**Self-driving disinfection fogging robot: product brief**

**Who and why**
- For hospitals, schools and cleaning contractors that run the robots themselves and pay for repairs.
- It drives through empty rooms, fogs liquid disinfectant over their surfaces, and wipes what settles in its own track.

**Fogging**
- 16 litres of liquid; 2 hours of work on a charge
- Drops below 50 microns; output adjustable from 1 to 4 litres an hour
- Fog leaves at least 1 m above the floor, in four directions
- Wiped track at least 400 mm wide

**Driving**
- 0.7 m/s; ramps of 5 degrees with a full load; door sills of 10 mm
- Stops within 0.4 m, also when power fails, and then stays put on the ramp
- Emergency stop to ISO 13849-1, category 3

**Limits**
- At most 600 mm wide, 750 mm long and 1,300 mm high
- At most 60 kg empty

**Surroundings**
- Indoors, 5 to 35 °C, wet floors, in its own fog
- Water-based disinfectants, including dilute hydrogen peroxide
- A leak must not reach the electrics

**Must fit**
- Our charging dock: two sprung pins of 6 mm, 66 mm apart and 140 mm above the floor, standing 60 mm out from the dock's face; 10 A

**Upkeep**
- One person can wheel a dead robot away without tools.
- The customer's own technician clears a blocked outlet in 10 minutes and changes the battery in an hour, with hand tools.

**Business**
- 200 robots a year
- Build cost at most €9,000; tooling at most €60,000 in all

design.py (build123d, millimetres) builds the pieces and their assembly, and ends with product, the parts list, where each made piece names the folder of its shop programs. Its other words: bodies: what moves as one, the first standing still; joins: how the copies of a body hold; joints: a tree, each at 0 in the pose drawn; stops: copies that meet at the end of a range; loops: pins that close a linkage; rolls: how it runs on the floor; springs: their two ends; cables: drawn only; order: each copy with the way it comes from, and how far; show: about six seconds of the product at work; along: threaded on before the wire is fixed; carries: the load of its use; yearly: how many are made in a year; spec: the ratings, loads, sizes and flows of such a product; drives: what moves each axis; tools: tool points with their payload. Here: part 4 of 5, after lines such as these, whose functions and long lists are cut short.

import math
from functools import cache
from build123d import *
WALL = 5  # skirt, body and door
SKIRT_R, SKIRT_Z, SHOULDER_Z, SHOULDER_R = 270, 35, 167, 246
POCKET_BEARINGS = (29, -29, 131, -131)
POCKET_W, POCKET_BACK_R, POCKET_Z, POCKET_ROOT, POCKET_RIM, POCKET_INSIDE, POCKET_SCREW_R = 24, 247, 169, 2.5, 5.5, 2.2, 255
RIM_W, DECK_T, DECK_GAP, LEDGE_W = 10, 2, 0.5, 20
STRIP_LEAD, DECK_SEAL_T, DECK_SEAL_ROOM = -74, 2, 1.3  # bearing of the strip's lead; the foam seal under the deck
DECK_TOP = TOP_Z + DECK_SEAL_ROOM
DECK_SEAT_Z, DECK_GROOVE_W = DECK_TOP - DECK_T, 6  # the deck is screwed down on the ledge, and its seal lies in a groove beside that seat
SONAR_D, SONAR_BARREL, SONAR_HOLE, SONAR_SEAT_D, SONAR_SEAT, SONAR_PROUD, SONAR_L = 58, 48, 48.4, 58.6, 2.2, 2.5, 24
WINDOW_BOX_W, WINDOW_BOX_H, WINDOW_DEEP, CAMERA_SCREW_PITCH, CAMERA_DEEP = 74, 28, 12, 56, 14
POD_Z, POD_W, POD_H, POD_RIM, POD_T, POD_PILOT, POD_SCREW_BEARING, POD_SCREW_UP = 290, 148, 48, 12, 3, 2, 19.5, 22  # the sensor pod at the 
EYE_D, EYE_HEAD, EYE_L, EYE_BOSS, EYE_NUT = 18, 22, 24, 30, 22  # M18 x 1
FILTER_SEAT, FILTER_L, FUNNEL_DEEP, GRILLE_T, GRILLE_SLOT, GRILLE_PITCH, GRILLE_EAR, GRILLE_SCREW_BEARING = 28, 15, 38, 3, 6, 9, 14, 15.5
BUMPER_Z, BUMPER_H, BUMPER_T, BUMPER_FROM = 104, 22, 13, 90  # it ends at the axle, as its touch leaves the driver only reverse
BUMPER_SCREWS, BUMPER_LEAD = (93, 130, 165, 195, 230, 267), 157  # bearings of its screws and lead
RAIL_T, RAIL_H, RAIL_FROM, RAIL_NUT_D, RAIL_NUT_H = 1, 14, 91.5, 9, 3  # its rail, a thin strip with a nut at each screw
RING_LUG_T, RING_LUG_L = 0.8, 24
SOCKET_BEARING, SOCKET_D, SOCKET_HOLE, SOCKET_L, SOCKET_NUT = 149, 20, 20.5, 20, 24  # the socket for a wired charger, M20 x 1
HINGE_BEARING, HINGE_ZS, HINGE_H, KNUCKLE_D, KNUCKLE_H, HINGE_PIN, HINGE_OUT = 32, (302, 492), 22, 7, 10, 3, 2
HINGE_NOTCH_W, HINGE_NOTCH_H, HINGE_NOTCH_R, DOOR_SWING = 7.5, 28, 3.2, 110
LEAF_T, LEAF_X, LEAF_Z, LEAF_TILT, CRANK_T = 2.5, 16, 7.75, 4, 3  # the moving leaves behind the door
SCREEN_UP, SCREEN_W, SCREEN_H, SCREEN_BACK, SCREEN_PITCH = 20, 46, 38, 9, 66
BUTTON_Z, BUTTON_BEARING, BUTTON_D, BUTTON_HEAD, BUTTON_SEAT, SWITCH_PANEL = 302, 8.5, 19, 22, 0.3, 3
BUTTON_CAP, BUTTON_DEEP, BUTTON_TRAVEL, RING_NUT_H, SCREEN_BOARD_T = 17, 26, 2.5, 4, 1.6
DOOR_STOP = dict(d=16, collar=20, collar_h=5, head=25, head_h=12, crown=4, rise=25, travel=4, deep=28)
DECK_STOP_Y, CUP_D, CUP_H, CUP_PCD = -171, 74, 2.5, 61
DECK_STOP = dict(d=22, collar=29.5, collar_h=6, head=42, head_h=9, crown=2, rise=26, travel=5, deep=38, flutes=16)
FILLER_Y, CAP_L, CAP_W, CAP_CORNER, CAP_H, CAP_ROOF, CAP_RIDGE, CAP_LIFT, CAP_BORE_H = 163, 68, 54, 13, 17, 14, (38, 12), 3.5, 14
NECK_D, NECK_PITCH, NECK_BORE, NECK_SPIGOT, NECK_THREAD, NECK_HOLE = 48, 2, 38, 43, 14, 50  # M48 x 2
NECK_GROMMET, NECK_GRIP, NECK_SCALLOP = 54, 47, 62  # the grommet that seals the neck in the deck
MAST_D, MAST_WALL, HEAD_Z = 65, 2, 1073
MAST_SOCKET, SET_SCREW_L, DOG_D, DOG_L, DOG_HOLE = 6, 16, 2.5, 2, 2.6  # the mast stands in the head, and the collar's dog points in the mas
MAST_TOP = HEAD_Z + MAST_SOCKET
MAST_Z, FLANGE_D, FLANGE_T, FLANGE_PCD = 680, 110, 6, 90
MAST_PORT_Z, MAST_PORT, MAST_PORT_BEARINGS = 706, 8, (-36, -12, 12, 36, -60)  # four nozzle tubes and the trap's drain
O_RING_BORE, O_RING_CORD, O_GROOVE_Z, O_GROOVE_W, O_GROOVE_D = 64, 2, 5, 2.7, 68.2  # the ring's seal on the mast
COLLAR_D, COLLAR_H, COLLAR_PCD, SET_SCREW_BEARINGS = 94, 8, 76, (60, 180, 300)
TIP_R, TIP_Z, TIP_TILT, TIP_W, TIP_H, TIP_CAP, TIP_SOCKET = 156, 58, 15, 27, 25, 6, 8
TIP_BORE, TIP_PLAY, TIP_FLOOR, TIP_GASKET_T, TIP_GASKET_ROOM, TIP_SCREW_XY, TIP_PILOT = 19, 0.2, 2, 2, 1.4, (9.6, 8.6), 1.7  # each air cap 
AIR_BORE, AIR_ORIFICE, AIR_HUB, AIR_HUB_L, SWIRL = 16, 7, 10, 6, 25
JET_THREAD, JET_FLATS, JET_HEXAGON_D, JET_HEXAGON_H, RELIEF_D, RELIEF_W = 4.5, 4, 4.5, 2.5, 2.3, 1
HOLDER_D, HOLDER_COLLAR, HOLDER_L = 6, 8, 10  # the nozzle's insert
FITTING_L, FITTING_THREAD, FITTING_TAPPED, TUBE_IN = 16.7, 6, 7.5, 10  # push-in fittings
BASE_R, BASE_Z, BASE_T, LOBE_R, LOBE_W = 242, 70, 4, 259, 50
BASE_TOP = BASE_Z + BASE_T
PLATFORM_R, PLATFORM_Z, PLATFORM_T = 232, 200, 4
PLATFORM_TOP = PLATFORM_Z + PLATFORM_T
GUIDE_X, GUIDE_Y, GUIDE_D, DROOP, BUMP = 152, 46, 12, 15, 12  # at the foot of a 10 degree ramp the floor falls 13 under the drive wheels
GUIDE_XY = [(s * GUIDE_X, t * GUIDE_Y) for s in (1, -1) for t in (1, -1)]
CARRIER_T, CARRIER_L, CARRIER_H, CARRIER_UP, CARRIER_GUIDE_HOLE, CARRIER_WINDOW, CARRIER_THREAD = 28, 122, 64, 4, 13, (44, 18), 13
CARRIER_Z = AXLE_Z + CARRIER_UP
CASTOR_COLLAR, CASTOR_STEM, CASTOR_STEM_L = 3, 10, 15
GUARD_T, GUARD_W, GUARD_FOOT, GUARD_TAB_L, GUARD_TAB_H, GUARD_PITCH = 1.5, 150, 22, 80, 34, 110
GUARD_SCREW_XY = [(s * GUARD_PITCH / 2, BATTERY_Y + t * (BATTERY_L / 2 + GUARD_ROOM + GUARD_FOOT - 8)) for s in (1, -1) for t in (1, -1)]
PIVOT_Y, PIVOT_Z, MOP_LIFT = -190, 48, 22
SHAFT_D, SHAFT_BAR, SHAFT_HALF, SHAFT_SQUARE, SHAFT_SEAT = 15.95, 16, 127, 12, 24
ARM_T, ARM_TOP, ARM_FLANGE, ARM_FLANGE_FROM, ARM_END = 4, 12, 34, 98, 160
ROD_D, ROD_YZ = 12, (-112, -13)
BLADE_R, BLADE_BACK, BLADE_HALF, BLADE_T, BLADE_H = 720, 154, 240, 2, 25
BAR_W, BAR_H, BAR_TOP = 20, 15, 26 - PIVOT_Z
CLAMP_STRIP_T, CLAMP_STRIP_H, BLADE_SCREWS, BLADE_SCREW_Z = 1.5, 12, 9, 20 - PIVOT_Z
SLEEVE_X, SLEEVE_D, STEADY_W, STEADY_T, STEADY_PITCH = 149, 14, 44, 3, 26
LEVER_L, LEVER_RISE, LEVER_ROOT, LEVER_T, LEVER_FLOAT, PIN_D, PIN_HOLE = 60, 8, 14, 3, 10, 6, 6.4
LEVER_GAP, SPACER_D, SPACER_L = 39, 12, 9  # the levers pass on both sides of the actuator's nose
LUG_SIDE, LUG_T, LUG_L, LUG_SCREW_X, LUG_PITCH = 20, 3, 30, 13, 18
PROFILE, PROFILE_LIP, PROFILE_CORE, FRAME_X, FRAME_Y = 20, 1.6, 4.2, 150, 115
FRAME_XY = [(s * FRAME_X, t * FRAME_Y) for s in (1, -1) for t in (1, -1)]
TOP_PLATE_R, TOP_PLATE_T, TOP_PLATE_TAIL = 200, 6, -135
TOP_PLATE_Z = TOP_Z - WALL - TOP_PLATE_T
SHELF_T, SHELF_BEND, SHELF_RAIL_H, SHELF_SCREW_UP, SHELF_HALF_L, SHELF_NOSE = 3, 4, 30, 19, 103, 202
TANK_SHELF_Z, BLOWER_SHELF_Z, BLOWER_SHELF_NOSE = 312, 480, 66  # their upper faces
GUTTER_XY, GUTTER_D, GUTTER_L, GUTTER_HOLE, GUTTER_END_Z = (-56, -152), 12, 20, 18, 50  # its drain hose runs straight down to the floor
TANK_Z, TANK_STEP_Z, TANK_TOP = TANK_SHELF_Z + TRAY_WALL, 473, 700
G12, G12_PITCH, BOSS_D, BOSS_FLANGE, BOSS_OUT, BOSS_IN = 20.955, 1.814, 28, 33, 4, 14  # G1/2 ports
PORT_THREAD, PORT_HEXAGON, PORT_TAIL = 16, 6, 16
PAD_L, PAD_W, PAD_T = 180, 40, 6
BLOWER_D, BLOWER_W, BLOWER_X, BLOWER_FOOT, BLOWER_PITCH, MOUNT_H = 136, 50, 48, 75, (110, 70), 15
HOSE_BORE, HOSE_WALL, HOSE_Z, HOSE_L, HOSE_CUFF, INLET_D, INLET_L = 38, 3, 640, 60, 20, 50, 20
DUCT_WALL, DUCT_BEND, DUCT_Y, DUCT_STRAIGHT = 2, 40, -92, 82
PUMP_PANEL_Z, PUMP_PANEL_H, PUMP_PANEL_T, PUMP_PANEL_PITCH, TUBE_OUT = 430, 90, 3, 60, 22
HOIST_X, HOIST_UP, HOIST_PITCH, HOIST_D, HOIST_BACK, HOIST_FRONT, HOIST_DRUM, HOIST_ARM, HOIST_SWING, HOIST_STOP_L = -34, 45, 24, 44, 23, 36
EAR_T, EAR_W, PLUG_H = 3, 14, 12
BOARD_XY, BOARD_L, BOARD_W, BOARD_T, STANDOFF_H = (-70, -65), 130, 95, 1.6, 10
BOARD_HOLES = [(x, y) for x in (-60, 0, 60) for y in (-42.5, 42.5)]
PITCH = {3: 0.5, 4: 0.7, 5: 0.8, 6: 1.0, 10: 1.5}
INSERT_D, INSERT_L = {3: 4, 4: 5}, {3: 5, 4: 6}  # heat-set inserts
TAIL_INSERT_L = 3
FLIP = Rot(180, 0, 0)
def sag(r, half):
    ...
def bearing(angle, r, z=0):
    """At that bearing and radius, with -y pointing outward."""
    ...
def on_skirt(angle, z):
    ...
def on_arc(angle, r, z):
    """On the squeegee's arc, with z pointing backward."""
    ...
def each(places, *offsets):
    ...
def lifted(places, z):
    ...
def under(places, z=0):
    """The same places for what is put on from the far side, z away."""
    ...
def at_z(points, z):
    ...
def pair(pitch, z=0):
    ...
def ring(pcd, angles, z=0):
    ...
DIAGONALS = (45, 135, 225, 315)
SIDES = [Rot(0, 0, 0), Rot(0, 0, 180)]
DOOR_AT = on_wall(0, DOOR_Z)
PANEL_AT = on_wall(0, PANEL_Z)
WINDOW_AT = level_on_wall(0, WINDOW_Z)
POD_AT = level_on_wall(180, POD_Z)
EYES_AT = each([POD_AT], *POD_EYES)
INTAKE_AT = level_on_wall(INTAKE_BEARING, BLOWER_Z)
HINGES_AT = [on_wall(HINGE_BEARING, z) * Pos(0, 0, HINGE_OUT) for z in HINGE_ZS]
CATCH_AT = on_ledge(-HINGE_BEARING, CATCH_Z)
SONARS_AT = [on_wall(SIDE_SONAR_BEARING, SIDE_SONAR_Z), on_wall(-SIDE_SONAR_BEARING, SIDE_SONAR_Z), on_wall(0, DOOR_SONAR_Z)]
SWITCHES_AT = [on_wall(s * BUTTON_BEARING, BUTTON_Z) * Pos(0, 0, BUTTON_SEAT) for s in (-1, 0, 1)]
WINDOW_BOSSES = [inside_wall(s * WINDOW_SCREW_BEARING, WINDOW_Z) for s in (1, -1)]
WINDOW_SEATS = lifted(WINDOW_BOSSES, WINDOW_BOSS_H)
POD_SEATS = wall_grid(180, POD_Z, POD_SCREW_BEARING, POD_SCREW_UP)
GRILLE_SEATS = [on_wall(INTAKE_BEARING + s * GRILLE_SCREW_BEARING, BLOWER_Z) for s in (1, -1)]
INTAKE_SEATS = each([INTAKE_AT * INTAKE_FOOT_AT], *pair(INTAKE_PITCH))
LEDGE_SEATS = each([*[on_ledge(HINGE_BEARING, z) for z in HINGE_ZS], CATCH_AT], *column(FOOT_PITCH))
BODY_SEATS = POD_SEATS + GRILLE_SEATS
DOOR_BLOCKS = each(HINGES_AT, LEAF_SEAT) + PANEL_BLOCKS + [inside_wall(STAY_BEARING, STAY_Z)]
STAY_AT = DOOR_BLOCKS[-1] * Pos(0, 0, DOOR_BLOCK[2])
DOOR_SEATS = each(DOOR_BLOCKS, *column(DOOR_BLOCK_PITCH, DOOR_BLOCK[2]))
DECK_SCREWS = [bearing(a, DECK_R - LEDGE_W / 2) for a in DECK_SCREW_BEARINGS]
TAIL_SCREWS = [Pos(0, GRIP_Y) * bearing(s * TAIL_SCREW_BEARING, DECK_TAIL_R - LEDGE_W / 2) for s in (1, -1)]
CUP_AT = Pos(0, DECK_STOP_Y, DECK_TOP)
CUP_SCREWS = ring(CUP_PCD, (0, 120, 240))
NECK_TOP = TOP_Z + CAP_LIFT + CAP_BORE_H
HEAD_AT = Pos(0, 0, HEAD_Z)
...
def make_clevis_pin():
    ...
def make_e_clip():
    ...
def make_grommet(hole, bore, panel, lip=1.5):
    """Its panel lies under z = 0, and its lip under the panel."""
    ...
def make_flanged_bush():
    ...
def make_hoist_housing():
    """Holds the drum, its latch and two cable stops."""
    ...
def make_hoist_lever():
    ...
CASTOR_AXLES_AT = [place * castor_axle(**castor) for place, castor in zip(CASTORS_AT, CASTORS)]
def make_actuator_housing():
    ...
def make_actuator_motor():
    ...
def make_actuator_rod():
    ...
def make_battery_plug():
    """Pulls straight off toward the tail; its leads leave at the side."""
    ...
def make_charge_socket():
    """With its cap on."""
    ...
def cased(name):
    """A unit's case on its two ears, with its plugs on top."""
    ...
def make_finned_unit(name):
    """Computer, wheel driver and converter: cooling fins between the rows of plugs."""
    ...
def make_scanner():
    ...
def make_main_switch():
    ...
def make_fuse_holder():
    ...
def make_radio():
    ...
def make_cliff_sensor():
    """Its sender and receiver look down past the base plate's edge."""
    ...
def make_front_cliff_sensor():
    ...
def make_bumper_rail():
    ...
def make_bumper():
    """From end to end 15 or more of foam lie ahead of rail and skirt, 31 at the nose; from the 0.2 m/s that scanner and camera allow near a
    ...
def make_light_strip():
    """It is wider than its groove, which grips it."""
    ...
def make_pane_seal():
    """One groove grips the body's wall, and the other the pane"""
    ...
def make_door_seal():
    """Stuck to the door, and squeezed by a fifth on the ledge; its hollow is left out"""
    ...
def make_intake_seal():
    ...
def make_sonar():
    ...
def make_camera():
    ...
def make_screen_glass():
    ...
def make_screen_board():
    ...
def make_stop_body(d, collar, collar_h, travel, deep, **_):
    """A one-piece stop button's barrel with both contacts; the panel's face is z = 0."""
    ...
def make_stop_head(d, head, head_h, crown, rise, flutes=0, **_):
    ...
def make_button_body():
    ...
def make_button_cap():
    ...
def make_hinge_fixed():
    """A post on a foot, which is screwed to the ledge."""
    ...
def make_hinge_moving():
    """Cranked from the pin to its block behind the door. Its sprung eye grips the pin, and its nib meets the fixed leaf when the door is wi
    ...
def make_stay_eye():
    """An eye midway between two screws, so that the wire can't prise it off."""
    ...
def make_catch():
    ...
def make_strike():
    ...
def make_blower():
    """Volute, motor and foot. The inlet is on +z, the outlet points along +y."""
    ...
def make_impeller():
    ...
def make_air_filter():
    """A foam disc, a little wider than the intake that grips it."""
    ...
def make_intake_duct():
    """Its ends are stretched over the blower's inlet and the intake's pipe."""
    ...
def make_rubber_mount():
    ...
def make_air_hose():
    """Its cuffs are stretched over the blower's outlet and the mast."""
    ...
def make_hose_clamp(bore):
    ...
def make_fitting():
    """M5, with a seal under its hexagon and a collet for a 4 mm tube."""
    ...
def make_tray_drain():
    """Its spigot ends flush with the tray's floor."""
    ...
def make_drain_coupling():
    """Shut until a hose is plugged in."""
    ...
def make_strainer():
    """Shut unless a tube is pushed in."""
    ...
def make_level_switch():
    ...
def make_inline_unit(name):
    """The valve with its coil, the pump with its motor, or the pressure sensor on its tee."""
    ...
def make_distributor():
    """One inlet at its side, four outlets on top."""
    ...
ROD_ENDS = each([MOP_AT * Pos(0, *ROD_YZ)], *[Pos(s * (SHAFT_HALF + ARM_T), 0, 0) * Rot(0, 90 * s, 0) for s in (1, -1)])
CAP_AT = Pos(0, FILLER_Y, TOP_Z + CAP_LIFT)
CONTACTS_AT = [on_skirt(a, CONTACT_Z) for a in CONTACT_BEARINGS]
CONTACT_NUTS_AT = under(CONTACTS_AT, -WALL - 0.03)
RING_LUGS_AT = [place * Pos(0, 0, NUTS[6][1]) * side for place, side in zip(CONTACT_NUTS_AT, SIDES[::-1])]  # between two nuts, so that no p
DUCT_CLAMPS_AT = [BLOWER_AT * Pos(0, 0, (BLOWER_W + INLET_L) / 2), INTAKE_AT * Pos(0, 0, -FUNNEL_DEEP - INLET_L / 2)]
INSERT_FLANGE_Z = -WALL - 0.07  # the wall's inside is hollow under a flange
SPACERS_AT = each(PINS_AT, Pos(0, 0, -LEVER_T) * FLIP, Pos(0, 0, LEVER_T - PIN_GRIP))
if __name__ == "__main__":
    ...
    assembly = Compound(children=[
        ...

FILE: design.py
        BATTERY_AT * POWER_AT * make_battery_plug(),  # Battery plug-1
        BATTERY_AT * make_battery_guard(),  # Battery guard-1
        *[BATTERY_AT * place * make_guard_pad() for place in GUARD_PADS],  # Guard pad
        *[place * make_clinch_nut() for place in at_z(GUARD_SCREW_XY, BASE_TOP + GUARD_T)],  # Guard nut
        *[place * make_button_screw(4, 8) for place in under(at_z(GUARD_SCREW_XY, BASE_Z))],  # Guard screw
        CLIFF_AT * make_cliff_sensor(),  # Cliff sensor-1
        *[place * make_button_screw(4, 8) for place in lifted(CLIFF_HOLES, EAR_T)],  # Cliff screw
        # squeegee
        *[place * make_pivot_block() for place in BLOCKS_AT],  # Pivot block
        *[place * make_flanged_bush() for place in each(BLOCKS_AT, Rot(0, 90, 0))],  # Pivot bush
        *[place * make_button_screw(5, 12) for place in lifted(each(BLOCKS_AT, *BLOCK_HOLES), BASE_T)],  # Block screw
        MOP_AT * Rot(0, 90, 0) * make_pivot_shaft(),  # Pivot shaft-1
        *[MOP_AT * Plane.YZ.offset(x).location * make_lever() for x in (LEVER_GAP / 2, -LEVER_GAP / 2 - LEVER_T)],  # Lever
        MOP_AT * make_right_arm(),  # Right arm-1
        MOP_AT * make_left_arm(),  # Left arm-1
        *[place * make_ring(6.4, 18, 0, 1.6) for place in ARM_ENDS],  # Arm washer
        *[place * make_button_screw(6, 12) for place in lifted(ARM_ENDS, 1.6)],  # Arm screw
        MOP_AT * Pos(-SHAFT_HALF, *ROD_YZ) * Rot(0, 90, 0) * make_cross_rod(),  # Cross rod-1
        *[place * make_button_screw(6, 16) for place in ROD_ENDS],  # Rod screw
        MOP_AT * make_squeegee_bar(),  # Squeegee bar-1
        MOP_AT * make_blade(),  # Blade-1
        MOP_AT * make_clamp_strip(),  # Clamp strip-1
        *[MOP_AT * on_arc(a, BLADE_R + CLAMP_STRIP_T, BLADE_SCREW_Z) * make_button_screw(4, 10) for a in BLADE_SCREW_ANGLES],  # Blade screw
        MOP_AT * Pos(0, 0, BAR_TOP) * make_steady(),  # Steady-1
        *[MOP_AT * place * make_button_screw(4, 10) for place in lifted(STEADY_HOLES, STEADY_T)],  # Steady screw
        *[MOP_AT * place * make_sleeve() for place in SLEEVES],  # Sleeve
        *[MOP_AT * place * make_sunk_screw(5, 25) for place in under(SLEEVES, -BAR_H)],  # Sleeve screw
        *[MOP_AT * place * make_thumb_screw(12) for place in lifted(SLEEVES, ARM_TOP - BAR_TOP)],  # Thumb screw
        ACTUATOR_AT * make_actuator_housing(),  # Actuator housing-1
        ACTUATOR_AT * make_actuator_motor(),  # Actuator motor-1
        ACTUATOR_AT * Pos(0, 0, ACTUATOR_OUT) * make_actuator_rod(),  # Actuator rod-1
        *[place * make_actuator_lug() for place in LUGS_AT],  # Actuator lug
        *[place * make_button_screw(4, 8) for place in lifted(each(LUGS_AT, *LUG_HOLES), LUG_T)],  # Lug screw
        *[place * make_clevis_pin() for place in PINS_AT],  # Clevis pin
        *[place * make_ring(PIN_D + 0.2, SPACER_D, 0, SPACER_L) for place in SPACERS_AT],  # Pin spacer
        *[place * make_e_clip() for place in lifted(PINS_AT, -PIN_GRIP - 0.92)],  # E-clip
        # electrics on the platform
        UNIT_AT["Scanner"] * make_scanner(),  # Scanner-1
        UNIT_AT["Computer"] * make_finned_unit("Computer"),  # Computer-1
        UNIT_AT["Wheel driver"] * make_finned_unit("Wheel driver"),  # Wheel driver-1
        UNIT_AT["Converter"] * make_finned_unit("Converter"),  # Converter-1
        *[place * cased("Contactor") for place in CONTACTORS_AT],  # Contactor
        UNIT_AT["Safety relay"] * cased("Safety relay"),  # Safety relay-1
        UNIT_AT["Fuse holder"] * make_fuse_holder(),  # Fuse holder-1
        UNIT_AT["Main switch"] * make_main_switch(),  # Main switch-1
        UNIT_AT["Minus bar"] * cased("Minus bar"),  # Minus bar-1
        UNIT_AT["Radio"] * make_radio(),  # Radio-1
        UNIT_AT["Inertial unit"] * cased("Inertial unit"),  # Inertial unit-1
        *[place * make_button_screw(4, 8) for place in lifted(UNIT_HOLES, EAR_T)],  # Unit screw
        BOARD_AT * make_controller_board(),  # Controller board-1
        *[place * make_standoff() for place in each([BOARD_AT], *at_z(BOARD_HOLES, -STANDOFF_H))],  # Standoff
        *[place * make_button_screw(3, 6) for place in each([BOARD_AT], *at_z(BOARD_HOLES, BOARD_T))],  # Board screw
        # upper frame
        *[place * make_frame_post() for place in at_z(FRAME_XY, PLATFORM_TOP)],  # Frame post
        *[place * make_button_screw(5, 16) for place in under(at_z(FRAME_XY, PLATFORM_Z))],  # Foot screw
        Pos(0, 0, TOP_PLATE_Z) * make_top_plate(),  # Top plate-1
        *[place * make_sunk_screw(5, 16) for place in at_z(FRAME_XY, TOP_PLATE_Z + TOP_PLATE_T)],  # Top screw
        Pos(0, 0, TANK_SHELF_Z) * make_tank_shelf(),  # Tank shelf-1
        Pos(0, 0, BLOWER_SHELF_Z) * make_blower_shelf(),  # Blower shelf-1
        PUMP_PANEL_AT * make_pump_panel(),  # Pump panel-1
        *[place * make_hammer_nut() for place in lifted(SLOT_SEATS, -PROFILE_LIP)],  # Hammer nut
        *[place * make_button_screw(5, 8) for place in lifted(SLOT_SEATS, SHELF_T)],  # Slot screw
        # liquid
        Pos(0, 0, TANK_Z) * make_drip_tray(),  # Drip tray-1
        GUTTER_AT * make_tray_drain(),  # Tray drain-1
        *[Pos(*GUTTER_XY, z) * make_grommet(GUTTER_HOLE, GUTTER_D, PLATFORM_T, lip=0.8) for z in (BASE_TOP, PLATFORM_TOP)],  # Drain grommet
        Pos(0, 0, 0) * make_tank(),  # Tank-1
        Pos(0, FILLER_Y, TANK_TOP) * make_filler_neck(),  # Filler neck-1
        CAP_AT * make_filler_cap(),  # Filler cap-1
        Pos(0, 0, BLOWER_SHELF_Z - SHELF_T - PAD_T) * make_tank_pad(),  # Tank pad-1
        *[place * make_tank_boss() for place in TANK_PORTS],  # Tank boss
        OUTLET_AT * make_strainer(),  # Strainer-1
        *[place * make_level_switch() for place in (LEVEL_AT, FULL_AT)],  # Level switch
        DRAIN_AT * make_drain_coupling(),  # Drain coupling-1
        WET_AT["Pump"] * make_inline_unit("Pump"),  # Pump-1
        WET_AT["Valve"] * make_inline_unit("Valve"),  # Valve-1
        WET_AT["Pressure sensor"] * make_inline_unit("Pressure sensor"),  # Pressure sensor-1
        DISTRIBUTOR_AT * make_distributor(),  # Distributor-1
        HOIST_AT * make_hoist_housing(),  # Hoist housing-1
        HOIST_AT * make_hoist_lever(),  # Hoist lever-1
        *[PUMP_PANEL_AT * place * make_clinch_nut() for place in under(WET_HOLES)],  # Pump nut
        *[PUMP_PANEL_AT * place * make_button_screw(4, 10) for place in lifted(WET_HOLES, PUMP_PANEL_T + EAR_T)],  # Pump screw
        # air
        BLOWER_AT * make_blower(),  # Blower-1
        BLOWER_AT * make_impeller(),  # Impeller-1
        Pos(0, 0, 0) * make_intake_duct(),  # Intake duct-1
        *[place * make_hose_clamp(INLET_D + 2 * DUCT_WALL) for place in DUCT_CLAMPS_AT],  # Duct clamp
        INTAKE_AT * make_intake(),  # Intake-1
        INTAKE_AT * make_intake_seal(),  # Intake seal-1
        *[place * make_ring(4, INSERT_D[4], -INSERT_L[4], 0) for place in INTAKE_SEATS],  # Leg insert
        *[place * make_button_screw(4, 8) for place in lifted(INTAKE_SEATS, SHELF_T)],  # Leg screw
        INTAKE_AT * Pos(0, 0, -FILTER_SEAT) * make_air_filter(),  # Air filter-1
        INTAKE_AT * make_intake_grille(),  # Intake grille-1
        *[place * make_button_screw(3, 8) for place in lifted(GRILLE_SEATS, GRILLE_T)],  # Intake screw
        *[place * make_rubber_mount() for place in lifted(MOUNTS, BLOWER_SHELF_Z)],  # Rubber mount
        *[place * make_button_screw(4, 6) for place in under(MOUNTS, BLOWER_SHELF_Z - SHELF_T)],  # Mount screw
        *[place * make_nut(4, 1.8) for place in lifted(MOUNTS, BLOWER_SHELF_Z + MOUNT_H + EAR_T)],  # Mount nut
        Pos(0, 0, HOSE_Z) * make_air_hose(),  # Air hose-1
        Pos(0, 0, HOSE_Z + HOSE_CUFF / 2) * make_hose_clamp(HOSE_BORE + 2 * HOSE_WALL),  # Small hose clamp-1
        Pos(0, 0, MAST_Z + HOSE_CUFF / 2) * make_hose_clamp(MAST_D + 2 * HOSE_WALL),  # Large hose clamp-1
        # mast and head
        Pos(0, 0, MAST_Z) * make_mast(),  # Mast-1
        Pos(0, 0, TOP_PLATE_Z - FLANGE_T) * make_mast_flange(),  # Mast flange-1
        *[place * make_sunk_screw(6, 20) for place in ring(FLANGE_PCD, DIAGONALS, TOP_PLATE_Z + TOP_PLATE_T)],  # Mast screw
        *[place * make_nut(6, 1.8) for place in under(ring(FLANGE_PCD, DIAGONALS), TOP_PLATE_Z - FLANGE_T)],  # Mast nut
        *[place * make_grommet(MAST_PORT, 4, MAST_WALL + 0.3, lip=1) for place in MAST_PORTS],  # Mast grommet
        Pos(0, 0, MAST_Z) * make_trap(),  # Water trap-1
        MAST_RING_AT * make_mast_ring(),  # Mast ring-1
        MAST_RING_AT * Pos(0, 0, O_GROOVE_Z) * make_o_ring(),  # Mast O-ring-1
        MAST_RING_AT * Pos(0, 0, MAST_RING_SEAT) * make_ring_gasket(),  # Ring gasket-1
        HEAD_AT * make_head_collar(),  # Head collar-1
        *[place * make_set_screw(4, SET_SCREW_L) for place in lifted(DOGS_AT, SET_SCREW_L - DOG_L)],  # Set screw
        Pos(0, 0, MAST_TOP) * make_head_gasket(),  # Head gasket-1
        HEAD_AT * make_head(),  # Head-1
        *[HEAD_AT * side * make_spray_arm(0) for side in SIDES],  # Long spray arm
        *[HEAD_AT * side * make_spray_arm(1) for side in SIDES],  # Short spray arm
        *[HEAD_AT * place * make_ring(4, INSERT_D[4], -INSERT_L[4], 0) for place in under(ring(COLLAR_PCD, DIAGONALS))],  # Head insert
        *[HEAD_AT * place * make_button_screw(4, 16) for place in under(ring(COLLAR_PCD, DIAGONALS), -COLLAR_H)],  # Head screw
        *[place * make_fitting() for place in under(HOLDERS_AT, -HOLDER_L)],  # Outlet fitting
        *[HEAD_AT * place * make_air_cap() for place in TIPS],  # Air cap
        *[HEAD_AT * place * make_tip_gasket() for place in lifted(TIPS, TIP_GASKET_ROOM - TIP_GASKET_T - TIP_CAP)],  # Tip gasket
        *[HEAD_AT * place * make_tapping_screw(2.2, 13) for place in each(TIPS, *TIP_SCREWS)],  # Tip screw
        *[place * make_nozzle_insert() for place in HOLDERS_AT],  # Nozzle insert
        *[place * make_nozzle() for place in lifted(HOLDERS_AT, AIR_HUB_L)],  # Nozzle
        # skirt
        Pos(0, 0, 0) * make_skirt(),  # Skirt-1
        *[bearing(a, POCKET_SCREW_R, POCKET_Z) * make_button_screw(4, 10) for a in POCKET_BEARINGS],  # Skirt screw
        Pos(0, 0, 0) * make_bumper(),  # Bumper-1
        Pos(0, 0, 0) * make_bumper_rail(),  # Bumper rail-1
        *[place * make_button_screw(4, 8) for place in under([on_skirt(a, BUMPER_Z) for a in BUMPER_SCREWS], -WALL)],  # Bumper screw
        *[place * make_charge_contact() for place in CONTACTS_AT],  # Charge contact
        *[place * make_nut(6) for place in CONTACT_NUTS_AT],  # Contact nut
        *[place * make_ring_lug() for place in RING_LUGS_AT],  # Ring lug
        *[place * make_nut(6, 1.8) for place in lifted(RING_LUGS_AT, RING_LUG_T)],  # Terminal nut
        CHARGE_SOCKET_AT * make_charge_socket(),  # Charge socket-1
        CHARGE_SOCKET_AT * Pos(0, 0, -WALL - sag(SKIRT_R - WALL, 0.55 * SOCKET_NUT)) * FLIP * make_ring_nut(SOCKET_D, SOCKET_NUT),  # Socket nut-1
        # body
        Pos(0, 0, 0) * make_body(),  # Body-1
        Pos(0, 0, 0) * make_light_strip(),  # Light strip-1
        SIDES[1] * make_pane_seal(),  # Pane seal-1
        SIDES[1] * make_scanner_pane(),  # Scanner pane-1
        *[place * make_sonar() for place in SONARS_AT],  # Sonar
        *[place * make_ring(SONAR_BARREL, SONAR_D, 0, 6) for place in SONAR_NUTS_AT],  # Sonar nut
        *[place * make_flanged_insert(3) for place in lifted(BODY_SEATS, INSERT_FLANGE_Z)],  # Body insert
        *[place * make_flanged_insert(4) for place in lifted(LEDGE_SEATS, INSERT_FLANGE_Z)],  # Ledge insert
        *[place * make_button_screw(4, 8) for place in lifted(LEDGE_SEATS, LEAF_T)],  # Body screw
        CATCH_AT * make_catch(),  # Catch-1
        *[place * make_window_boss() for place in WINDOW_BOSSES],  # Window boss
        *[place * make_ring(3, INSERT_D[3], -INSERT_L[3], 0) for place in WINDOW_SEATS],  # Window insert
        WINDOW_AT * make_window(),  # Window-1
        *[place * make_camera() for place in CAMERAS_AT],  # Camera
        *[place * make_tapping_screw(2.9, 9.5) for place in under(each(CAMERAS_AT, *pair(CAMERA_SCREW_PITCH)), -EAR_T)],  # Camera screw
        *[place * make_button_screw(3, 8) for place in lifted(WINDOW_SEATS, LEAF_T)],  # Window screw
        POD_AT * make_nose_pod(),  # Nose pod-1
        *[place * make_front_cliff_sensor() for place in EYES_AT],  # Front cliff sensor
        *[place * make_ring_nut(EYE_D, EYE_NUT) for place in under(EYES_AT, -SWITCH_PANEL)],  # Front cliff nut
        *[place * make_button_screw(3, 8) for place in lifted(POD_SEATS, POD_T)],  # Pod screw
        # door
        DOOR_AT * make_door(),  # Door-1
        DOOR_AT * make_door_seal(),  # Door seal-1
        *[place * make_door_block() for place in DOOR_BLOCKS],  # Door block
        *[place * make_hinge_fixed() for place in HINGES_AT],  # Hinge fixed leaf
        *[place * make_hinge_moving() for place in HINGES_AT],  # Hinge moving leaf
        *[place * make_dowel(HINGE_PIN, HINGE_H - 2) for place in each(HINGES_AT, Rot(-90, 0, 0) * Pos(0, 0, 1 - HINGE_H / 2))],  # Hinge pin
        *[place * make_ring(4, INSERT_D[4], -INSERT_L[4], 0) for place in DOOR_SEATS],  # Door insert
        *[place * make_button_screw(4, 8) for place in lifted(DOOR_SEATS, LEAF_T)],  # Door screw
        STRIKE_AT * make_strike(),  # Strike-1
        STAY_AT * make_stay_eye(),  # Stay eye-1
        PANEL_AT * make_control_panel(),  # Control panel-1
        SCREEN_AT * make_screen_glass(),  # Screen glass-1
        SCREEN_AT * make_screen_board(),  # Screen board-1
        *[SCREEN_AT * place * make_tapping_screw(2.2, 6.5) for place in under(pair(SCREEN_PITCH), -SCREEN_BOARD_T)],  # Screen screw
        SWITCHES_AT[0] * make_stop_body(**DOOR_STOP),  # Door stop body-1
        SWITCHES_AT[0] * make_stop_head(**DOOR_STOP),  # Door stop head-1
        SWITCHES_AT[0] * Pos(0, 0, -SWITCH_PANEL) * FLIP * make_ring_nut(DOOR_STOP["d"], 19),  # Door stop nut-1
        *[place * make_button_body() for place in SWITCHES_AT[1:]],  # Button body
        SWITCHES_AT[1] * make_button_cap(),  # Start button-1
        SWITCHES_AT[2] * make_button_cap(),  # Reset button-1
        *[place * make_ring_nut(BUTTON_D, 22) for place in under(SWITCHES_AT[1:], -SWITCH_PANEL)],  # Button nut
        # deck
        Pos(0, 0, DECK_SEAT_Z - DECK_SEAL_ROOM) * make_deck_seal(),  # Deck seal-1
        Pos(0, 0, DECK_SEAT_Z) * make_deck(),  # Deck-1
        Pos(0, FILLER_Y, DECK_TOP) * make_grommet(NECK_GROMMET, NECK_GRIP, DECK_T),  # Neck grommet-1
        *[place * make_sunk_screw(3, 12) for place in lifted(DECK_SCREWS, DECK_TOP)],  # Deck screw
        *[place * make_ring(3, INSERT_D[3], -TAIL_INSERT_L, 0) for place in lifted(TAIL_SCREWS, DECK_SEAT_Z)],  # Tail insert
        *[place * make_sunk_screw(3, 8) for place in lifted(TAIL_SCREWS, DECK_TOP)],  # Tail screw

        CUP_AT * make_stop_cup(),  # Stop cup-1
        *[CUP_AT * place * make_sunk_screw(3, 10) for place in lifted(CUP_SCREWS, CUP_H)],  # Cup screw
        *[CUP_AT * place * make_nut(3, 1.6) for place in under(CUP_SCREWS, -DECK_T)],  # Cup nut
        DECK_STOP_AT * make_stop_body(**DECK_STOP),  # Deck stop body-1
        DECK_STOP_AT * make_stop_head(**DECK_STOP),  # Deck stop head-1
        DECK_STOP_AT * Pos(0, 0, -SWITCH_PANEL) * FLIP * make_ring_nut(DECK_STOP["d"], 27),  # Deck stop nut-1
    ])


# ================================================================ the product
def xyz(place, x=0, y=0, z=0):
    """A point of a place, in the robot's frame."""
    return [round(v, 3) for v in (place * Pos(x, y, z)).position]


def way(place, x=0, y=0, z=1):
    return [round(v, 6) for v in (place * Pos(x, y, z)).position - place.position]


def many(name, *numbers):
    """The copies 1 to n, or m to n."""
    return [f"{name}-{k}" for k in range(numbers[0] if len(numbers) > 1 else 1, numbers[-1] + 1)]


def thread(male, d, start, end, pitch=None, place=Location()):
    return {"male": male, "d": d, "pitch": pitch or PITCH[d], "from": xyz(place, z=start), "to": xyz(place, z=end)}


def made(folder, material, finish, **more):
    return {"folder": folder, "material": material, "finish": finish, **more}


def bought(name, material, finish, grams, *threads, **more):
    return {"bought": name, "material": material, "finish": finish, "grams": grams, **({"threads": list(threads)} if threads else {}), **more}


GREY, DARK, PALE, BLACK, STEEL, ALU = "#9a9a9c plastic", "#3f3f42 paint", "#cfcfd1 paint", "black plastic", "stainless steel", "aluminium"
HUB_MOTOR = "brushless hub motor 24 V 150 W, 5 N m, 170 mm siped non-marking rubber tyre, with Hall sensors, 4096-count encoder and spring-applied brake 24 V 11 W, 6 N m"
CASTOR = "twin-wheel castor 50 with blue polyurethane treads, stem M10 x 15, 61 high, 40 kg"
BIG_CASTOR = "twin-wheel castor 60 with blue polyurethane treads, stem M10 x 15, 70 high, 50 kg"
ACTUATOR = "electric linear actuator 12 V, 200 N, 15 mm/s, stroke 25, self-locking to 750 N, with end switches"
BLOWER = "blower with brushless motor 24 V 350 W, 12 kPa, built-in driver with inrush limiter"
SCREEN = "colour display 2.4 inch 5 V with serial port and two inputs"
EDGE = "foam safety bumper 22 x 32, tapering to 13 at the flanks, on a half-round rail, normally closed, 2 wires"
DOOR_STOP_NAME, DECK_STOP_NAME = "emergency stop button 16 mm, 25 mm head, twist release, IP65, 2 NC 5 A", "emergency stop button 22 mm, 42 mm ribbed head, twist release, IP65, 2 NC 5 A"
BUTTON = "panel push button 19 mm, momentary, IP65, 5 A"
HOIST = "control lever for two Bowden cables, 25 stroke, 500 N, with a latch and a stop at each end of its 90 degrees"

# Screws and nuts are stainless. Screws in metal go in with medium thread locker, unless they have a lock nut; so do the castors' stems and the bump stops.
STANDARD = {
    "ISO7380 M3x6": ("Board screw",), "ISO7380 M3x8": ("Intake screw", "Pod screw", "Window screw"),
    "ISO7380 M4x6": ("Mount screw",), "ISO7380 M4x8": ("Bracket screw", "Lug screw", "Cliff screw", "Unit screw", "Guard screw", "Bumper screw", "Body screw", "Door screw", "Leg screw"),
    "ISO7380 M4x10": ("Steady screw", "Skirt screw", "Pump screw", "Blade screw"), "ISO7380 M4x16": ("Head screw",),
    "ISO7380 M5x8": ("Slot screw",), "ISO7380 M5x12": ("Block screw",), "ISO7380 M5x16": ("Foot screw",),
    "ISO7380 M6x12": ("Arm screw",), "ISO7380 M6x16": ("Base screw", "Platform screw", "Rod screw"),
    "ISO4762 M6x30": ("Clamp screw",),
    "ISO10642 M3x10": ("Cup screw",), "ISO10642 M5x16": ("Top screw",), "ISO10642 M5x25": ("Sleeve screw",), "ISO10642 M6x20": ("Mast screw",),
    "TAPPING 2.2x6.5": ("Screen screw",), "TAPPING 2.9x9.5": ("Camera screw",),
    "ISO4032 M6": ("Contact nut",), "ISO10511 M3": ("Cup nut",), "ISO10511 M4": ("Mount nut",), "ISO7040 M6": ("Mast nut", "Terminal nut"), "CLINCH M4": ("Pump nut", "Guard nut"), "DIN6799 5": ("E-clip",),
    "INSERT M3x3": ("Tail insert",), "INSERT M3x5": ("Window insert",), "INSERT M4x6": ("Head insert", "Door insert", "Leg insert"),
}

PIECES = {
    "Skirt": made("skirt", "HDPE", GREY),
    "Body": made("body", "HDPE", GREY),
    "Door": made("door", "ABS", GREY),
    "Control panel": made("control_panel", "PA12", DARK),
    "Window": made("window", "PA12", "black paint"),
    "Door block": made("door_block", "ABS", GREY),
    "Window boss": made("window_boss", "HDPE", GREY),
    "Scanner pane": made("scanner_pane", "acrylic", "clear"),
    "Nose pod": made("nose_pod", "PA12", "black paint"),
    "Intake": made("intake", "PA12", "#9a9a9c paint"),
    "Intake grille": made("intake_grille", "PA12", "#9a9a9c paint"),
    "Charge contact": made("charge_contact", "brass C360", "nickel"),
    "Deck": made("deck", "aluminium 5052-H32", DARK),
    "Deck seal": made("deck_seal", "foam", "black"),
    "Stop cup": made("stop_cup", "acetal (POM)", BLACK),
    "Filler cap": made("filler_cap", "PP", "#d8232a plastic", threads=[thread(False, NECK_D, 0, CAP_BORE_H, NECK_PITCH)]),
    "Mast ring": made("mast_ring", "acetal (POM)", "#dcdcde plastic"),
    "Ring gasket": made("ring_gasket", "foam", "black"),
    "Mast": made("mast", "aluminium 6063-T6", "#b9b9bb paint"),
    "Water trap": made("water_trap", "PA12", PALE),
    "Mast flange": made("mast_flange", "aluminium 6061-T6", "#b9b9bb paint"),
    "Head collar": made("head_collar", "aluminium 6061-T6", "black paint"),
    "Head gasket": made("head_gasket", "rubber EPDM", "black rubber"),
    "Head": made("head", "PA12", PALE),
    "Long spray arm": made("long_spray_arm", "PA12", PALE),
    "Short spray arm": made("short_spray_arm", "PA12", PALE),
    "Air cap": made("air_cap", "PA12", "#6a6a6d paint"),
    "Nozzle insert": made("nozzle_insert", "stainless steel 316", STEEL),
    "Nozzle": made("nozzle", "stainless steel 316", STEEL, threads=[thread(True, 3, -RELIEF_W, -JET_THREAD)]),
    "Tip gasket": made("tip_gasket", "foam", "black"),
    "Base plate": made("base_plate", "mild steel S235", "black paint"),
    "Castor boss": made("castor_boss", "mild steel S235", "black paint"),
    "Platform": made("platform", "mild steel S235", "zinc steel"),
    "Chassis post": made("chassis_post", "aluminium 6061-T6", ALU),
    "Guide": made("guide", "hardened shaft steel", "chrome"),
    "Carrier": made("carrier", "aluminium 6061-T6", ALU),
    "Axle clamp": made("axle_clamp", "aluminium 6061-T6", ALU),
    "Spring": made("spring", "spring steel", "zinc steel"),
    "Buffer": made("buffer", "rubber NBR", "black rubber"),
    "Skirt bracket": made("skirt_bracket", "mild steel S235", "zinc steel"),
    "Battery guard": made("battery_guard", "steel DC01", "zinc steel"),
    "Guard pad": made("guard_pad", "foam", "black"),
    "Pivot block": made("pivot_block", "aluminium 6061-T6", "black anodised aluminium"),
    "Pivot shaft": made("pivot_shaft", "stainless steel 304", STEEL),
    "Lever": made("lever", "stainless steel 304", STEEL),
    "Right arm": made("right_arm", "mild steel S235", "black paint"),
    "Left arm": made("left_arm", "mild steel S235", "black paint"),
    "Cross rod": made("cross_rod", "stainless steel 304", STEEL),
    "Sleeve": made("sleeve", "aluminium 6061-T6", "black paint"),
    "Squeegee bar": made("squeegee_bar", "stainless steel 304", STEEL),
    "Blade": made("blade", "rubber EPDM", "#2b2fd6 rubber"),
    "Clamp strip": made("clamp_strip", "stainless steel 304", STEEL),
    "Steady": made("steady", "stainless steel 304", STEEL),
    "Actuator lug": made("actuator_lug", "mild steel S235", "zinc steel"),
    "Frame post": made("frame_post", "aluminium 6063-T6", ALU),
    "Top plate": made("top_plate", "aluminium 6061-T6", ALU),
    "Tank shelf": made("tank_shelf", "aluminium 5052-H32", ALU),
    "Blower shelf": made("blower_shelf", "aluminium 5052-H32", ALU),
    "Pump panel": made("pump_panel", "mild steel S235", "zinc steel"),
    "Drip tray": made("drip_tray", "ABS", BLACK),
    "Tank": made("tank", "HDPE", "white plastic"),
    "Filler neck": made("filler_neck", "HDPE", "white plastic", threads=[thread(True, NECK_D, NECK_TOP - TANK_TOP - NECK_THREAD, NECK_TOP - TANK_TOP, NECK_PITCH)]),
    "Tank boss": made("tank_boss", "HDPE", "white plastic", threads=[thread(False, G12, BOSS_OUT, -BOSS_IN, G12_PITCH)]),
    "Tank pad": made("tank_pad", "foam", "black"),
    "Controller board": made("controller_board", "FR4", "green"),
    **{name: {"bought": size, **({"finish": STEEL} if size.startswith(("ISO", "TAPPING")) else {})} for size, names in STANDARD.items() for name in names},
    "Deck screw": {"bought": "ISO10642 M3x12", "finish": DARK},
    "Tail screw": {"bought": "ISO10642 M3x8", "finish": DARK},
    "Tip screw": {"bought": "TAPPING 2.2x13", "finish": "#6a6a6d paint"},
    "Mast O-ring": {"bought": f"ORING {O_RING_BORE}x{O_RING_CORD}", "material": "rubber EPDM"},
    "Body insert": bought("flanged brass insert M3 x 4.5, flange 8, for a 4 mm hole", "brass", "brass", 0.6, thread(False, 3, WALL - 0.5, -1)),
    "Ledge insert": bought("flanged brass insert M4 x 4.5, flange 10, for a 5.6 mm hole", "brass", "brass", 1, thread(False, 4, WALL - 0.5, -1)),
    "Thumb screw": bought("knurled thumb screw M5 x 12, low, head 20 x 4, with locking patch", STEEL, STEEL, 11.6, thread(True, 5, 0, -12)),
    "Guide screw": bought("flanged button head screw ISO 7380-2 M6 x 16", STEEL, STEEL, 5.5, thread(True, 6, 0, -16)),
    "Set screw": bought("set screw with dog point ISO 4028 M4 x 16", STEEL, STEEL, 1.2, thread(True, 4, 0, DOG_L - SET_SCREW_L)),
    "Arm washer": bought("large washer ISO7093 M6, 18 x 1.6", STEEL, STEEL, 2.8),
    "Ring lug": bought("crimp lug with M6 eye, for 4 to 6 mm2", "copper", "tin", 3),
    "Hammer nut": bought("hammer nut for profile 20, slot 6, M5, steel", "mild steel", "zinc steel", 1, thread(False, 5, 1.3, -3.1)),
    "Standoff": bought("brass board spacer M3 x 10, with stud", "brass", "brass", 2.2, thread(True, 3, 0, -6), thread(False, 3, STANDOFF_H, STANDOFF_H - 6)),
    "Clevis pin": bought("grooved clevis pin 6 x 48", "free-cutting steel", "zinc steel", 11.8),
    "Pin spacer": bought("nylon spacer 6.2 x 12 x 9", "pa6", BLACK, 0.85),
    "Neck grommet": bought("rubber grommet for a 54 mm hole, 54 x 47, 2 mm panel", "rubber EPDM", "black rubber", 4),
    "Platform grommet": bought("rubber grommet for a 30 mm hole, 30 x 24, 4 mm panel", "rubber EPDM", "black rubber", 4),
    "Drain grommet": bought("push-in rubber grommet for an 18 mm hole, 18 x 12, 4 mm panel", "rubber EPDM", "black rubber", 1.4),
    "Mast grommet": bought("rubber grommet for an 8 mm hole, 8 x 4, 2 mm panel", "rubber EPDM", "black rubber", 0.4),
    "Door seal": bought("self-adhesive hollow D seal 12 x 15, closed-cell, 0.04 N a mm at a fifth squeezed", "EPDM foam", "black rubber", 35),
    "Intake seal": bought("self-adhesive closed-cell foam tape 9 x 6, with a sliding skin", "EPDM foam", "black rubber", 2.5),
    "Pane seal": bought("glazing H-profile with locking strip, for a 5 mm wall and a 2 mm pane", "rubber EPDM", "black rubber", 42),
    "Pivot bush": bought("flanged plain bush 16 x 18 x 12, flange 24, plastic", "filled pa6 with solid lubricant", "dark grey plastic", 1.2),
    "Ball bush": bought("linear ball bush 12 x 21 x 57, long, 657 N", "bearing steel", "ground steel", 80),
    "Bump stop": bought("rubber bump stop 20 x 35 with M6 stud", "rubber on steel", "black rubber", 18, thread(True, 6, 0, -10)),
    "Hoist housing": bought(HOIST, "pa6", BLACK, 120),
    "Hoist lever": bought(HOIST, ALU, "red paint", 70),
    "Cable adjuster": bought("Bowden cable adjuster M6 for a 5 mm sheath, with locking patch", "brass", "nickel", 8.5, thread(True, 6, 0, -2 * PLATFORM_T)),
    "Cable terminal": bought("swaged stud terminal M6 of a Bowden cable, 2 mm wire", STEEL, STEEL, 5.5, thread(True, 6, 0, -10)),
    "Hub stator": bought(HUB_MOTOR, "steel and copper", "copper", 1200),
    "Hub brake": bought(HUB_MOTOR, "steel and copper", "black paint", 620),
    "Brake disc": bought(HUB_MOTOR, "steel with friction lining", "zinc steel", 55),
    "Hub rotor": bought(HUB_MOTOR, "aluminium with magnets", "black paint", 1200),
    "Hub bearing": bought(HUB_MOTOR, "bearing steel", "ground steel", 40),
    "Tyre": bought(HUB_MOTOR, "rubber NR", "black rubber", 470),
    "Castor stem": bought(CASTOR, "zinc steel", "zinc steel", 23, thread(True, CASTOR_STEM, 0, CASTOR_STEM_L)),
    "Castor hood": bought(CASTOR, "pa6", BLACK, 38),
    "Castor wheel": bought(CASTOR, "pa6 with polyurethane tread", "#2f8fd0 plastic", 25),
    "Front castor stem": bought(BIG_CASTOR, "zinc steel", "zinc steel", 25, thread(True, CASTOR_STEM, 0, CASTOR_STEM_L)),
    "Front castor hood": bought(BIG_CASTOR, "pa6", BLACK, 50),
    "Front castor wheel": bought(BIG_CASTOR, "pa6 with polyurethane tread", "#2f8fd0 plastic", 38),
    "Actuator housing": bought(ACTUATOR, "aluminium and zinc", ALU, 380),
    "Actuator motor": bought(ACTUATOR, "steel", "black paint", 273),
    "Actuator rod": bought(ACTUATOR, STEEL, "chrome", 170),
    "Battery": bought("LiFePO4 battery pack 24 V 40 Ah, 1024 Wh, IP54, with protection board, thermistor, touch-proof 80 A socket, RS-485 data port, a wired charge port, "
                      "and a dock port that wakes by itself on the charger's voltage", "cells in a steel case", "#27406b paint", 9000),
    "Battery plug": bought("touch-proof keyed battery plug, two poles, 80 A, angled, held by its sprung contacts", "pa6", "red plastic", 30),
    "Charge socket": bought("panel socket M20 x 1 for a wired charger, two poles, 10 A, IP67, with cap", "pa6", BLACK, 16, thread(True, SOCKET_D, 0, 1 - SOCKET_L, 1)),
    "Socket nut": bought("panel nut M20 x 1", "brass", "nickel", 5.5, thread(False, SOCKET_D, 0, RING_NUT_H, 1)),
    "Scanner": bought("2D laser scanner 12 V 3 W, 25 m", "pc", BLACK, 190),
    "Computer": bought("fanless navigation computer 12 V 15 W, IP65, with sealed plugs", ALU, "black paint", 520),
    "Wheel driver": bought("two-channel servo driver 24 V, 2 x 15 A, 30 A peak, CAN, two brake outputs, two safe-stop inputs, inrush limiter, IP65, with sealed plugs", ALU, "black paint", 420),
    "Converter": bought("potted DC converter 24 V to 12 V 10 A, with input fuse and sealed plugs", ALU, ALU, 130),
    "Contactor": bought("sealed DC contactor 100 A, coil 12 V 4 W, with mirror contact", "pa6", BLACK, 190),
    "Safety relay": bought("splash-proof two-channel safety relay 12 V 2 W, with cross-fault detection, monitored reset and feedback loop, instant and 0.7 s delayed contacts 6 A", "pa6", "yellow plastic", 150),
    "Fuse holder": bought("splash-proof MIDI fuse holder with 50 A fuse", "pa6", BLACK, 35),
    "Main switch": bought("splash-proof battery main switch 24 V 100 A", "pa6", "red plastic", 110),
    "Minus bar": bought("bus bar 100 A, four ways, covered", "pa6", BLACK, 70),
    "Radio": bought("WLAN radio module 5 V 2 W, USB, with aerial", "abs", BLACK, 70),
    "Inertial unit": bought("nine-axis inertial sensor 5 V, USB", ALU, "red paint", 25),
    "Cliff sensor": bought("infrared cliff sensor 5 V", "abs", BLACK, 25),
    "Front cliff sensor": bought("time-of-flight distance sensor 5 V, 1 m, M18 x 1 barrel, IP67", "abs", BLACK, 12, thread(True, EYE_D, 0, 1 - EYE_L, 1)),
    "Front cliff nut": bought("panel nut M18 x 1", "brass", "nickel", 5, thread(False, EYE_D, 0, RING_NUT_H, 1)),
    "Bumper": bought(EDGE, "foam rubber", "black rubber", 163),
    "Bumper rail": bought(EDGE, "mild steel", "zinc steel", 96, *[thread(False, 4, 0, RAIL_NUT_H, place=on_skirt(a, BUMPER_Z)) for a in BUMPER_SCREWS]),
    "Light strip": bought("silicone LED light strip 12 V 5 W, 6.5 x 3.5", "silicone", "#22a7c4 plastic", 22),
    "Sonar": bought("ultrasonic range sensor 5 V, M48 x 1.5 barrel", "abs", BLACK, 45, thread(True, SONAR_BARREL, -SONAR_SEAT, 1 - SONAR_L, 1.5)),
    "Sonar nut": bought("ring nut M48 x 1.5", "pa6", BLACK, 6, thread(False, SONAR_BARREL, 0, 6, 1.5)),
    "Camera": bought("stereo depth camera 5 V 2 W, 100 x 90 degrees, USB", "abs", BLACK, 35),
    "Screen glass": bought(SCREEN, "glass", "#79b6ea plastic", 20),
    "Screen board": bought(SCREEN, "FR4", "green plastic", 14),
    "Door stop body": bought(DOOR_STOP_NAME, "pa6", BLACK, 12, thread(True, DOOR_STOP["d"], 0, 1 - DOOR_STOP["deep"], 1)),
    "Door stop head": bought(DOOR_STOP_NAME, "pa6", "#c8202a plastic", 6),
    "Door stop nut": bought("panel nut M16 x 1", "brass", "nickel", 4, thread(False, DOOR_STOP["d"], 0, RING_NUT_H, 1)),
    "Deck stop body": bought(DECK_STOP_NAME, "pa6", BLACK, 30, thread(True, DECK_STOP["d"], 0, 1 - DECK_STOP["deep"], 1.5)),
    "Deck stop head": bought(DECK_STOP_NAME, "pa6", "#d8232a plastic", 14),
    "Deck stop nut": bought("panel nut M22 x 1.5", "pa6", "grey plastic", 2, thread(False, DECK_STOP["d"], 0, RING_NUT_H, 1.5)),
    "Button body": bought(BUTTON, "stainless steel 304", STEEL, 21, thread(True, BUTTON_D, 0, 1 - BUTTON_DEEP, 1)),
    "Start button": bought(BUTTON, "pc", "#b9d8a8 plastic", 2),
    "Reset button": bought(BUTTON, "pc", "#c8c8c8 plastic", 2),
    "Button nut": bought("panel nut M19 x 1", "brass", "nickel", 4, thread(False, BUTTON_D, 0, RING_NUT_H, 1)),
    "Hinge fixed leaf": bought("cranked hinge half 22, stainless, frame side, on a foot for two M4, for a 3 mm pin", "stainless steel 304", STEEL, 22),
    "Hinge moving leaf": bought("cranked friction hinge half 22, stainless, door side, 0.15 N m on its pin, with a stop at 110 degrees", "stainless steel 304", STEEL, 23),
    "Hinge pin": bought("hinge pin 3 x 20, stainless, knurled at one end", "stainless steel 304", STEEL, 1.1),
    "Stay eye": bought("pad eye 40 x 16 for two M4, with a coated wire stay 2 x 400", STEEL, STEEL, 12),
    "Catch": bought("magnetic catch 5 kg with reed switch", "abs with neodymium magnet", BLACK, 10),
    "Strike": bought("strike plate 30 x 11", "mild steel", "zinc steel", 4),
    "Blower": bought(BLOWER, ALU, ALU, 1150),
    "Impeller": bought(BLOWER, ALU, ALU, 150),
    "Air filter": bought("air filter disc 76 x 15, washable", "open-cell foam", "dark grey plastic", 3),
    "Intake duct": bought("flexible air duct, 50 bore x 280", "silicone", "#2f5fb0 rubber", 110),
    "Rubber mount": bought("anti-vibration mount 15 x 15, M4 stud and M4 hole", "zinc steel with rubber", "black rubber", 7.6, thread(False, 4, 0, 4), thread(True, 4, MOUNT_H, MOUNT_H + 10)),
    "Air hose": bought("silicone reducer hose 38 to 65", "silicone", "#2f5fb0 rubber", 45),
    "Small hose clamp": bought("worm-drive hose clamp 32 to 50", STEEL, STEEL, 20),
    "Large hose clamp": bought("worm-drive hose clamp 60 to 80", STEEL, STEEL, 26),
    "Duct clamp": bought("worm-drive hose clamp 40 to 60", STEEL, STEEL, 22),
    "Pump": bought("magnet-coupled gear pump 12 V 12 W, 10 to 80 mL/min, built-in relief valve 2.5 bar, FKM seals, push-in ports 6", "stainless steel 316", STEEL, 330),
    "Valve": bought("solenoid valve 2/2, 12 V 4 W, closed at rest, FKM seals, push-in ports 6", "PP", BLACK, 90),
    "Pressure sensor": bought("pressure sensor 5 V, 0 to 4 bar, on a tee with push-in ports 6", "stainless steel 316", STEEL, 70),
    "Strainer": bought("tank outlet G1/2 with FKM seal, 0.15 mm strainer, self-sealing push-in port 6 and weighted pick-up hose", "PP", "white plastic", 12, thread(True, G12, 0, -PORT_THREAD, G12_PITCH)),
    "Level switch": bought("float switch G1/2 with FKM seal", "PP", "white plastic", 18, thread(True, G12, 0, -PORT_THREAD, G12_PITCH)),
    "Drain coupling": bought("self-sealing quick coupling G1/2 with FKM seals and weighted pick-up hose", "PP", "grey plastic", 16, thread(True, G12, 0, -PORT_THREAD, G12_PITCH)),
    "Tray drain": bought("flanged hose tail for a 12 mm hole and 9 mm bore", "abs", BLACK, 1.5),
    "Distributor": bought("push-in distributor with FKM seals, one port 6 and four ports 4", "PP", "grey plastic", 26),
    "Outlet fitting": bought("push-in fitting M5 for 4 mm tube, with FKM seals", "stainless steel 316", STEEL, 6, thread(True, 5, 0, -FITTING_THREAD)),
}

# ---------------------------------------------------------------- what moves
X, Y, Z = [1, 0, 0], [0, 1, 0], [0, 0, 1]
HANDS = ("right", "left")
SPRAY_ARMS = ["Long spray arm-1", "Short spray arm-1", "Long spray arm-2", "Short spray arm-2"]
PANEL_PARTS = ["Control panel-1", "Screen glass-1", "Screen board-1", *many("Screen screw", 2), "Door stop body-1", "Door stop nut-1", *many("Button body", 2), *many("Button nut", 2)]
TOOL_PARTS = ["Squeegee bar-1", "Blade-1", "Clamp strip-1", *many("Blade screw", BLADE_SCREWS), "Steady-1", *many("Steady screw", 2), *many("Sleeve", 2), *many("Sleeve screw", 2)]
BODIES = {
    "frame": ["Base plate-1"],
    "mop": ["Pivot shaft-1", *many("Lever", 2), "Right arm-1", "Left arm-1", *many("Arm washer", 2), *many("Arm screw", 2), "Cross rod-1", *many("Rod screw", 2),
            *many("Thumb screw", 2), *TOOL_PARTS],
    "actuator": ["Actuator housing-1", "Actuator motor-1"],
    "actuator rod": ["Actuator rod-1", "Clevis pin-1", "E-clip-1", *many("Pin spacer", 2)],
    "impeller": ["Impeller-1"],
    "door": ["Door-1", "Door seal-1", *many("Door block", len(DOOR_BLOCKS)), *many("Hinge moving leaf", 2), *many("Door insert", len(DOOR_SEATS)), *many("Door screw", len(DOOR_SEATS)),
             "Strike-1", "Stay eye-1", "Sonar-3", "Sonar nut-3", *PANEL_PARTS],
    "hoist": ["Hoist lever-1"],
    "filler cap": ["Filler cap-1"],
}
# The actuator stops on its own end switches. Its last 2 mm inward move the pin free in the lever's slot, so that the blade lies on the floor by its weight;
# The magnetic catch (50 N) holds the door shut against its seal (18 N there), and the hinges' friction (0.3 N m against 0.05 from its lean) wherever it is left.
JOINTS = [
    {"name": "mop swing", "type": "hinge", "on": "frame", "moves": "mop", "at": xyz(MOP_AT), "axis": X, "range": [0, MOP_LIFT]},
    {"name": "actuator swing", "type": "hinge", "on": "frame", "moves": "actuator", "at": xyz(ACTUATOR_AT), "axis": X, "range": [-1, 1]},
    {"name": "mop lift", "type": "slide", "on": "actuator", "moves": "actuator rod", "at": xyz(ACTUATOR_AT), "axis": way(ACTUATOR_AT), "range": [-round(LIFT_STROKE - 0.005, 2), 0]},
    {"name": "blower", "type": "hinge", "on": "frame", "moves": "impeller", "at": xyz(BLOWER_AT), "axis": way(BLOWER_AT)},
    {"name": "door", "type": "hinge", "on": "frame", "moves": "door", "at": xyz(HINGES_AT[0]), "axis": way(HINGES_AT[0], 0, 1, 0), "range": [0, DOOR_SWING],
     "holds_by": ["Hinge moving leaf-1", "Hinge pin-1"]},
    {"name": "filler cap", "type": "screw", "on": "frame", "moves": "filler cap", "at": xyz(CAP_AT), "axis": Z, "pitch": NECK_PITCH, "range": [0, 360 * (CAP_BORE_H + 1) / NECK_PITCH], "comes_out": True},
    {"name": "wheel hoist", "type": "hinge", "on": "frame", "moves": "hoist", "at": xyz(HOIST_AT), "axis": way(HOIST_AT, z=-1), "range": [0, HOIST_SWING], "holds_by": ["Hoist housing-1", "Hoist lever-1"]},
]
DRIVES = [
    {"joint": "mop lift", "by": ["Actuator housing-1", "Actuator rod-1"], "rated": 200, "peak": 300, "speed": 15, "brake": True},
    {"joint": "blower", "by": ["Blower-1", "Impeller-1"], "rated": 0.15, "peak": 0.3, "speed": 120000},
]
STOPS = [{"joint": "door", "at": 0, "between": ["Strike-1", "Catch-1"]}, {"joint": "door", "at": DOOR_SWING, "between": ["Hinge moving leaf-1", "Hinge fixed leaf-1"]}]
SPRINGS, WHEELS = [], []
for k, hand in enumerate(HANDS, 1):
    BODIES[f"{hand} carrier"] = [f"Carrier-{k}", f"Axle clamp-{k}", f"Bump stop-{k}", f"Cable terminal-{k}", f"Hub stator-{k}", f"Hub brake-{k}", *many("Ball bush", 2 * k - 1, 2 * k), *many("Clamp screw", 2 * k - 1, 2 * k)]
    BODIES[f"{hand} wheel"] = [f"Hub rotor-{k}", f"Brake disc-{k}", f"Tyre-{k}", *many("Hub bearing", 2 * k - 1, 2 * k)]
    JOINTS += [
        {"name": f"{hand} suspension", "type": "slide", "on": "frame", "moves": f"{hand} carrier", "at": xyz(CARRIERS_AT[k - 1]), "axis": Z, "range": [-DROOP, BUMP]},
        {"name": f"{hand} wheel", "type": "hinge", "on": f"{hand} carrier", "moves": f"{hand} wheel", "at": xyz(WHEELS_AT[k - 1]), "axis": [-1, 0, 0]},
    ]
    DRIVES += [{"joint": f"{hand} wheel", "by": [f"Hub stator-{k}", f"Hub rotor-{k}"], "rated": 5, "peak": 12, "speed": 540, "brake": True}]
    STOPS += [{"joint": f"{hand} suspension", "at": BUMP, "between": [f"Bump stop-{k}", "Platform-1"]},
              {"joint": f"{hand} suspension", "at": -DROOP, "between": [f"Carrier-{k}", f"Buffer-{2 * k}"]}]
    SPRINGS += [{"copy": f"Spring-{n + 1}", "from": [f"{hand} carrier", [*GUIDE_XY[n], CARRIER_Z + CARRIER_H]], "to": ["frame", [*GUIDE_XY[n], PLATFORM_Z]]} for n in (2 * k - 2, 2 * k - 1)]
    WHEELS += [[f"{hand} wheel", f"Tyre-{k}"]]
CASTOR_PARTS = [[f"{kind} stem-{k}", f"{kind} hood-{k}", *many(f"{kind} wheel", 2 * k - 1, 2 * k)] for kind in ("Castor", "Front castor") for k in (1, 2)]
for k, (place, axle, (_, hood, *twins)) in enumerate(zip(CASTORS_AT, CASTOR_AXLES_AT, CASTOR_PARTS), 1):
    BODIES[f"castor {k}"] = [hood]
    JOINTS += [{"name": f"castor swivel {k}", "type": "hinge", "on": "frame", "moves": f"castor {k}", "at": xyz(place), "axis": Z, "holds_by": "load"}]
    for n, wheel in enumerate(twins, 2 * k - 1):
        BODIES[f"castor wheel {n}"] = [wheel]
        JOINTS += [{"name": f"castor wheel {n}", "type": "hinge", "on": f"castor {k}", "moves": f"castor wheel {n}", "at": xyz(axle), "axis": [-1, 0, 0]}]
        WHEELS += [[f"castor wheel {n}", wheel]]
for name, on, place, travel, barrel, knob in (
    ("deck stop", "frame", DECK_STOP_AT, DECK_STOP["travel"], "Deck stop body-1", "Deck stop head-1"), ("door stop", "door", SWITCHES_AT[0], DOOR_STOP["travel"], "Door stop body-1", "Door stop head-1"),
    ("start button", "door", SWITCHES_AT[1], BUTTON_TRAVEL, "Button body-1", "Start button-1"), ("reset button", "door", SWITCHES_AT[2], BUTTON_TRAVEL, "Button body-2", "Reset button-1"),
):
    BODIES[name] = [knob]
    JOINTS += [{"name": name, "type": "slide", "on": on, "moves": name, "at": xyz(place), "axis": way(place, z=-1), "range": [0, travel], "holds_by": [barrel, knob]}]
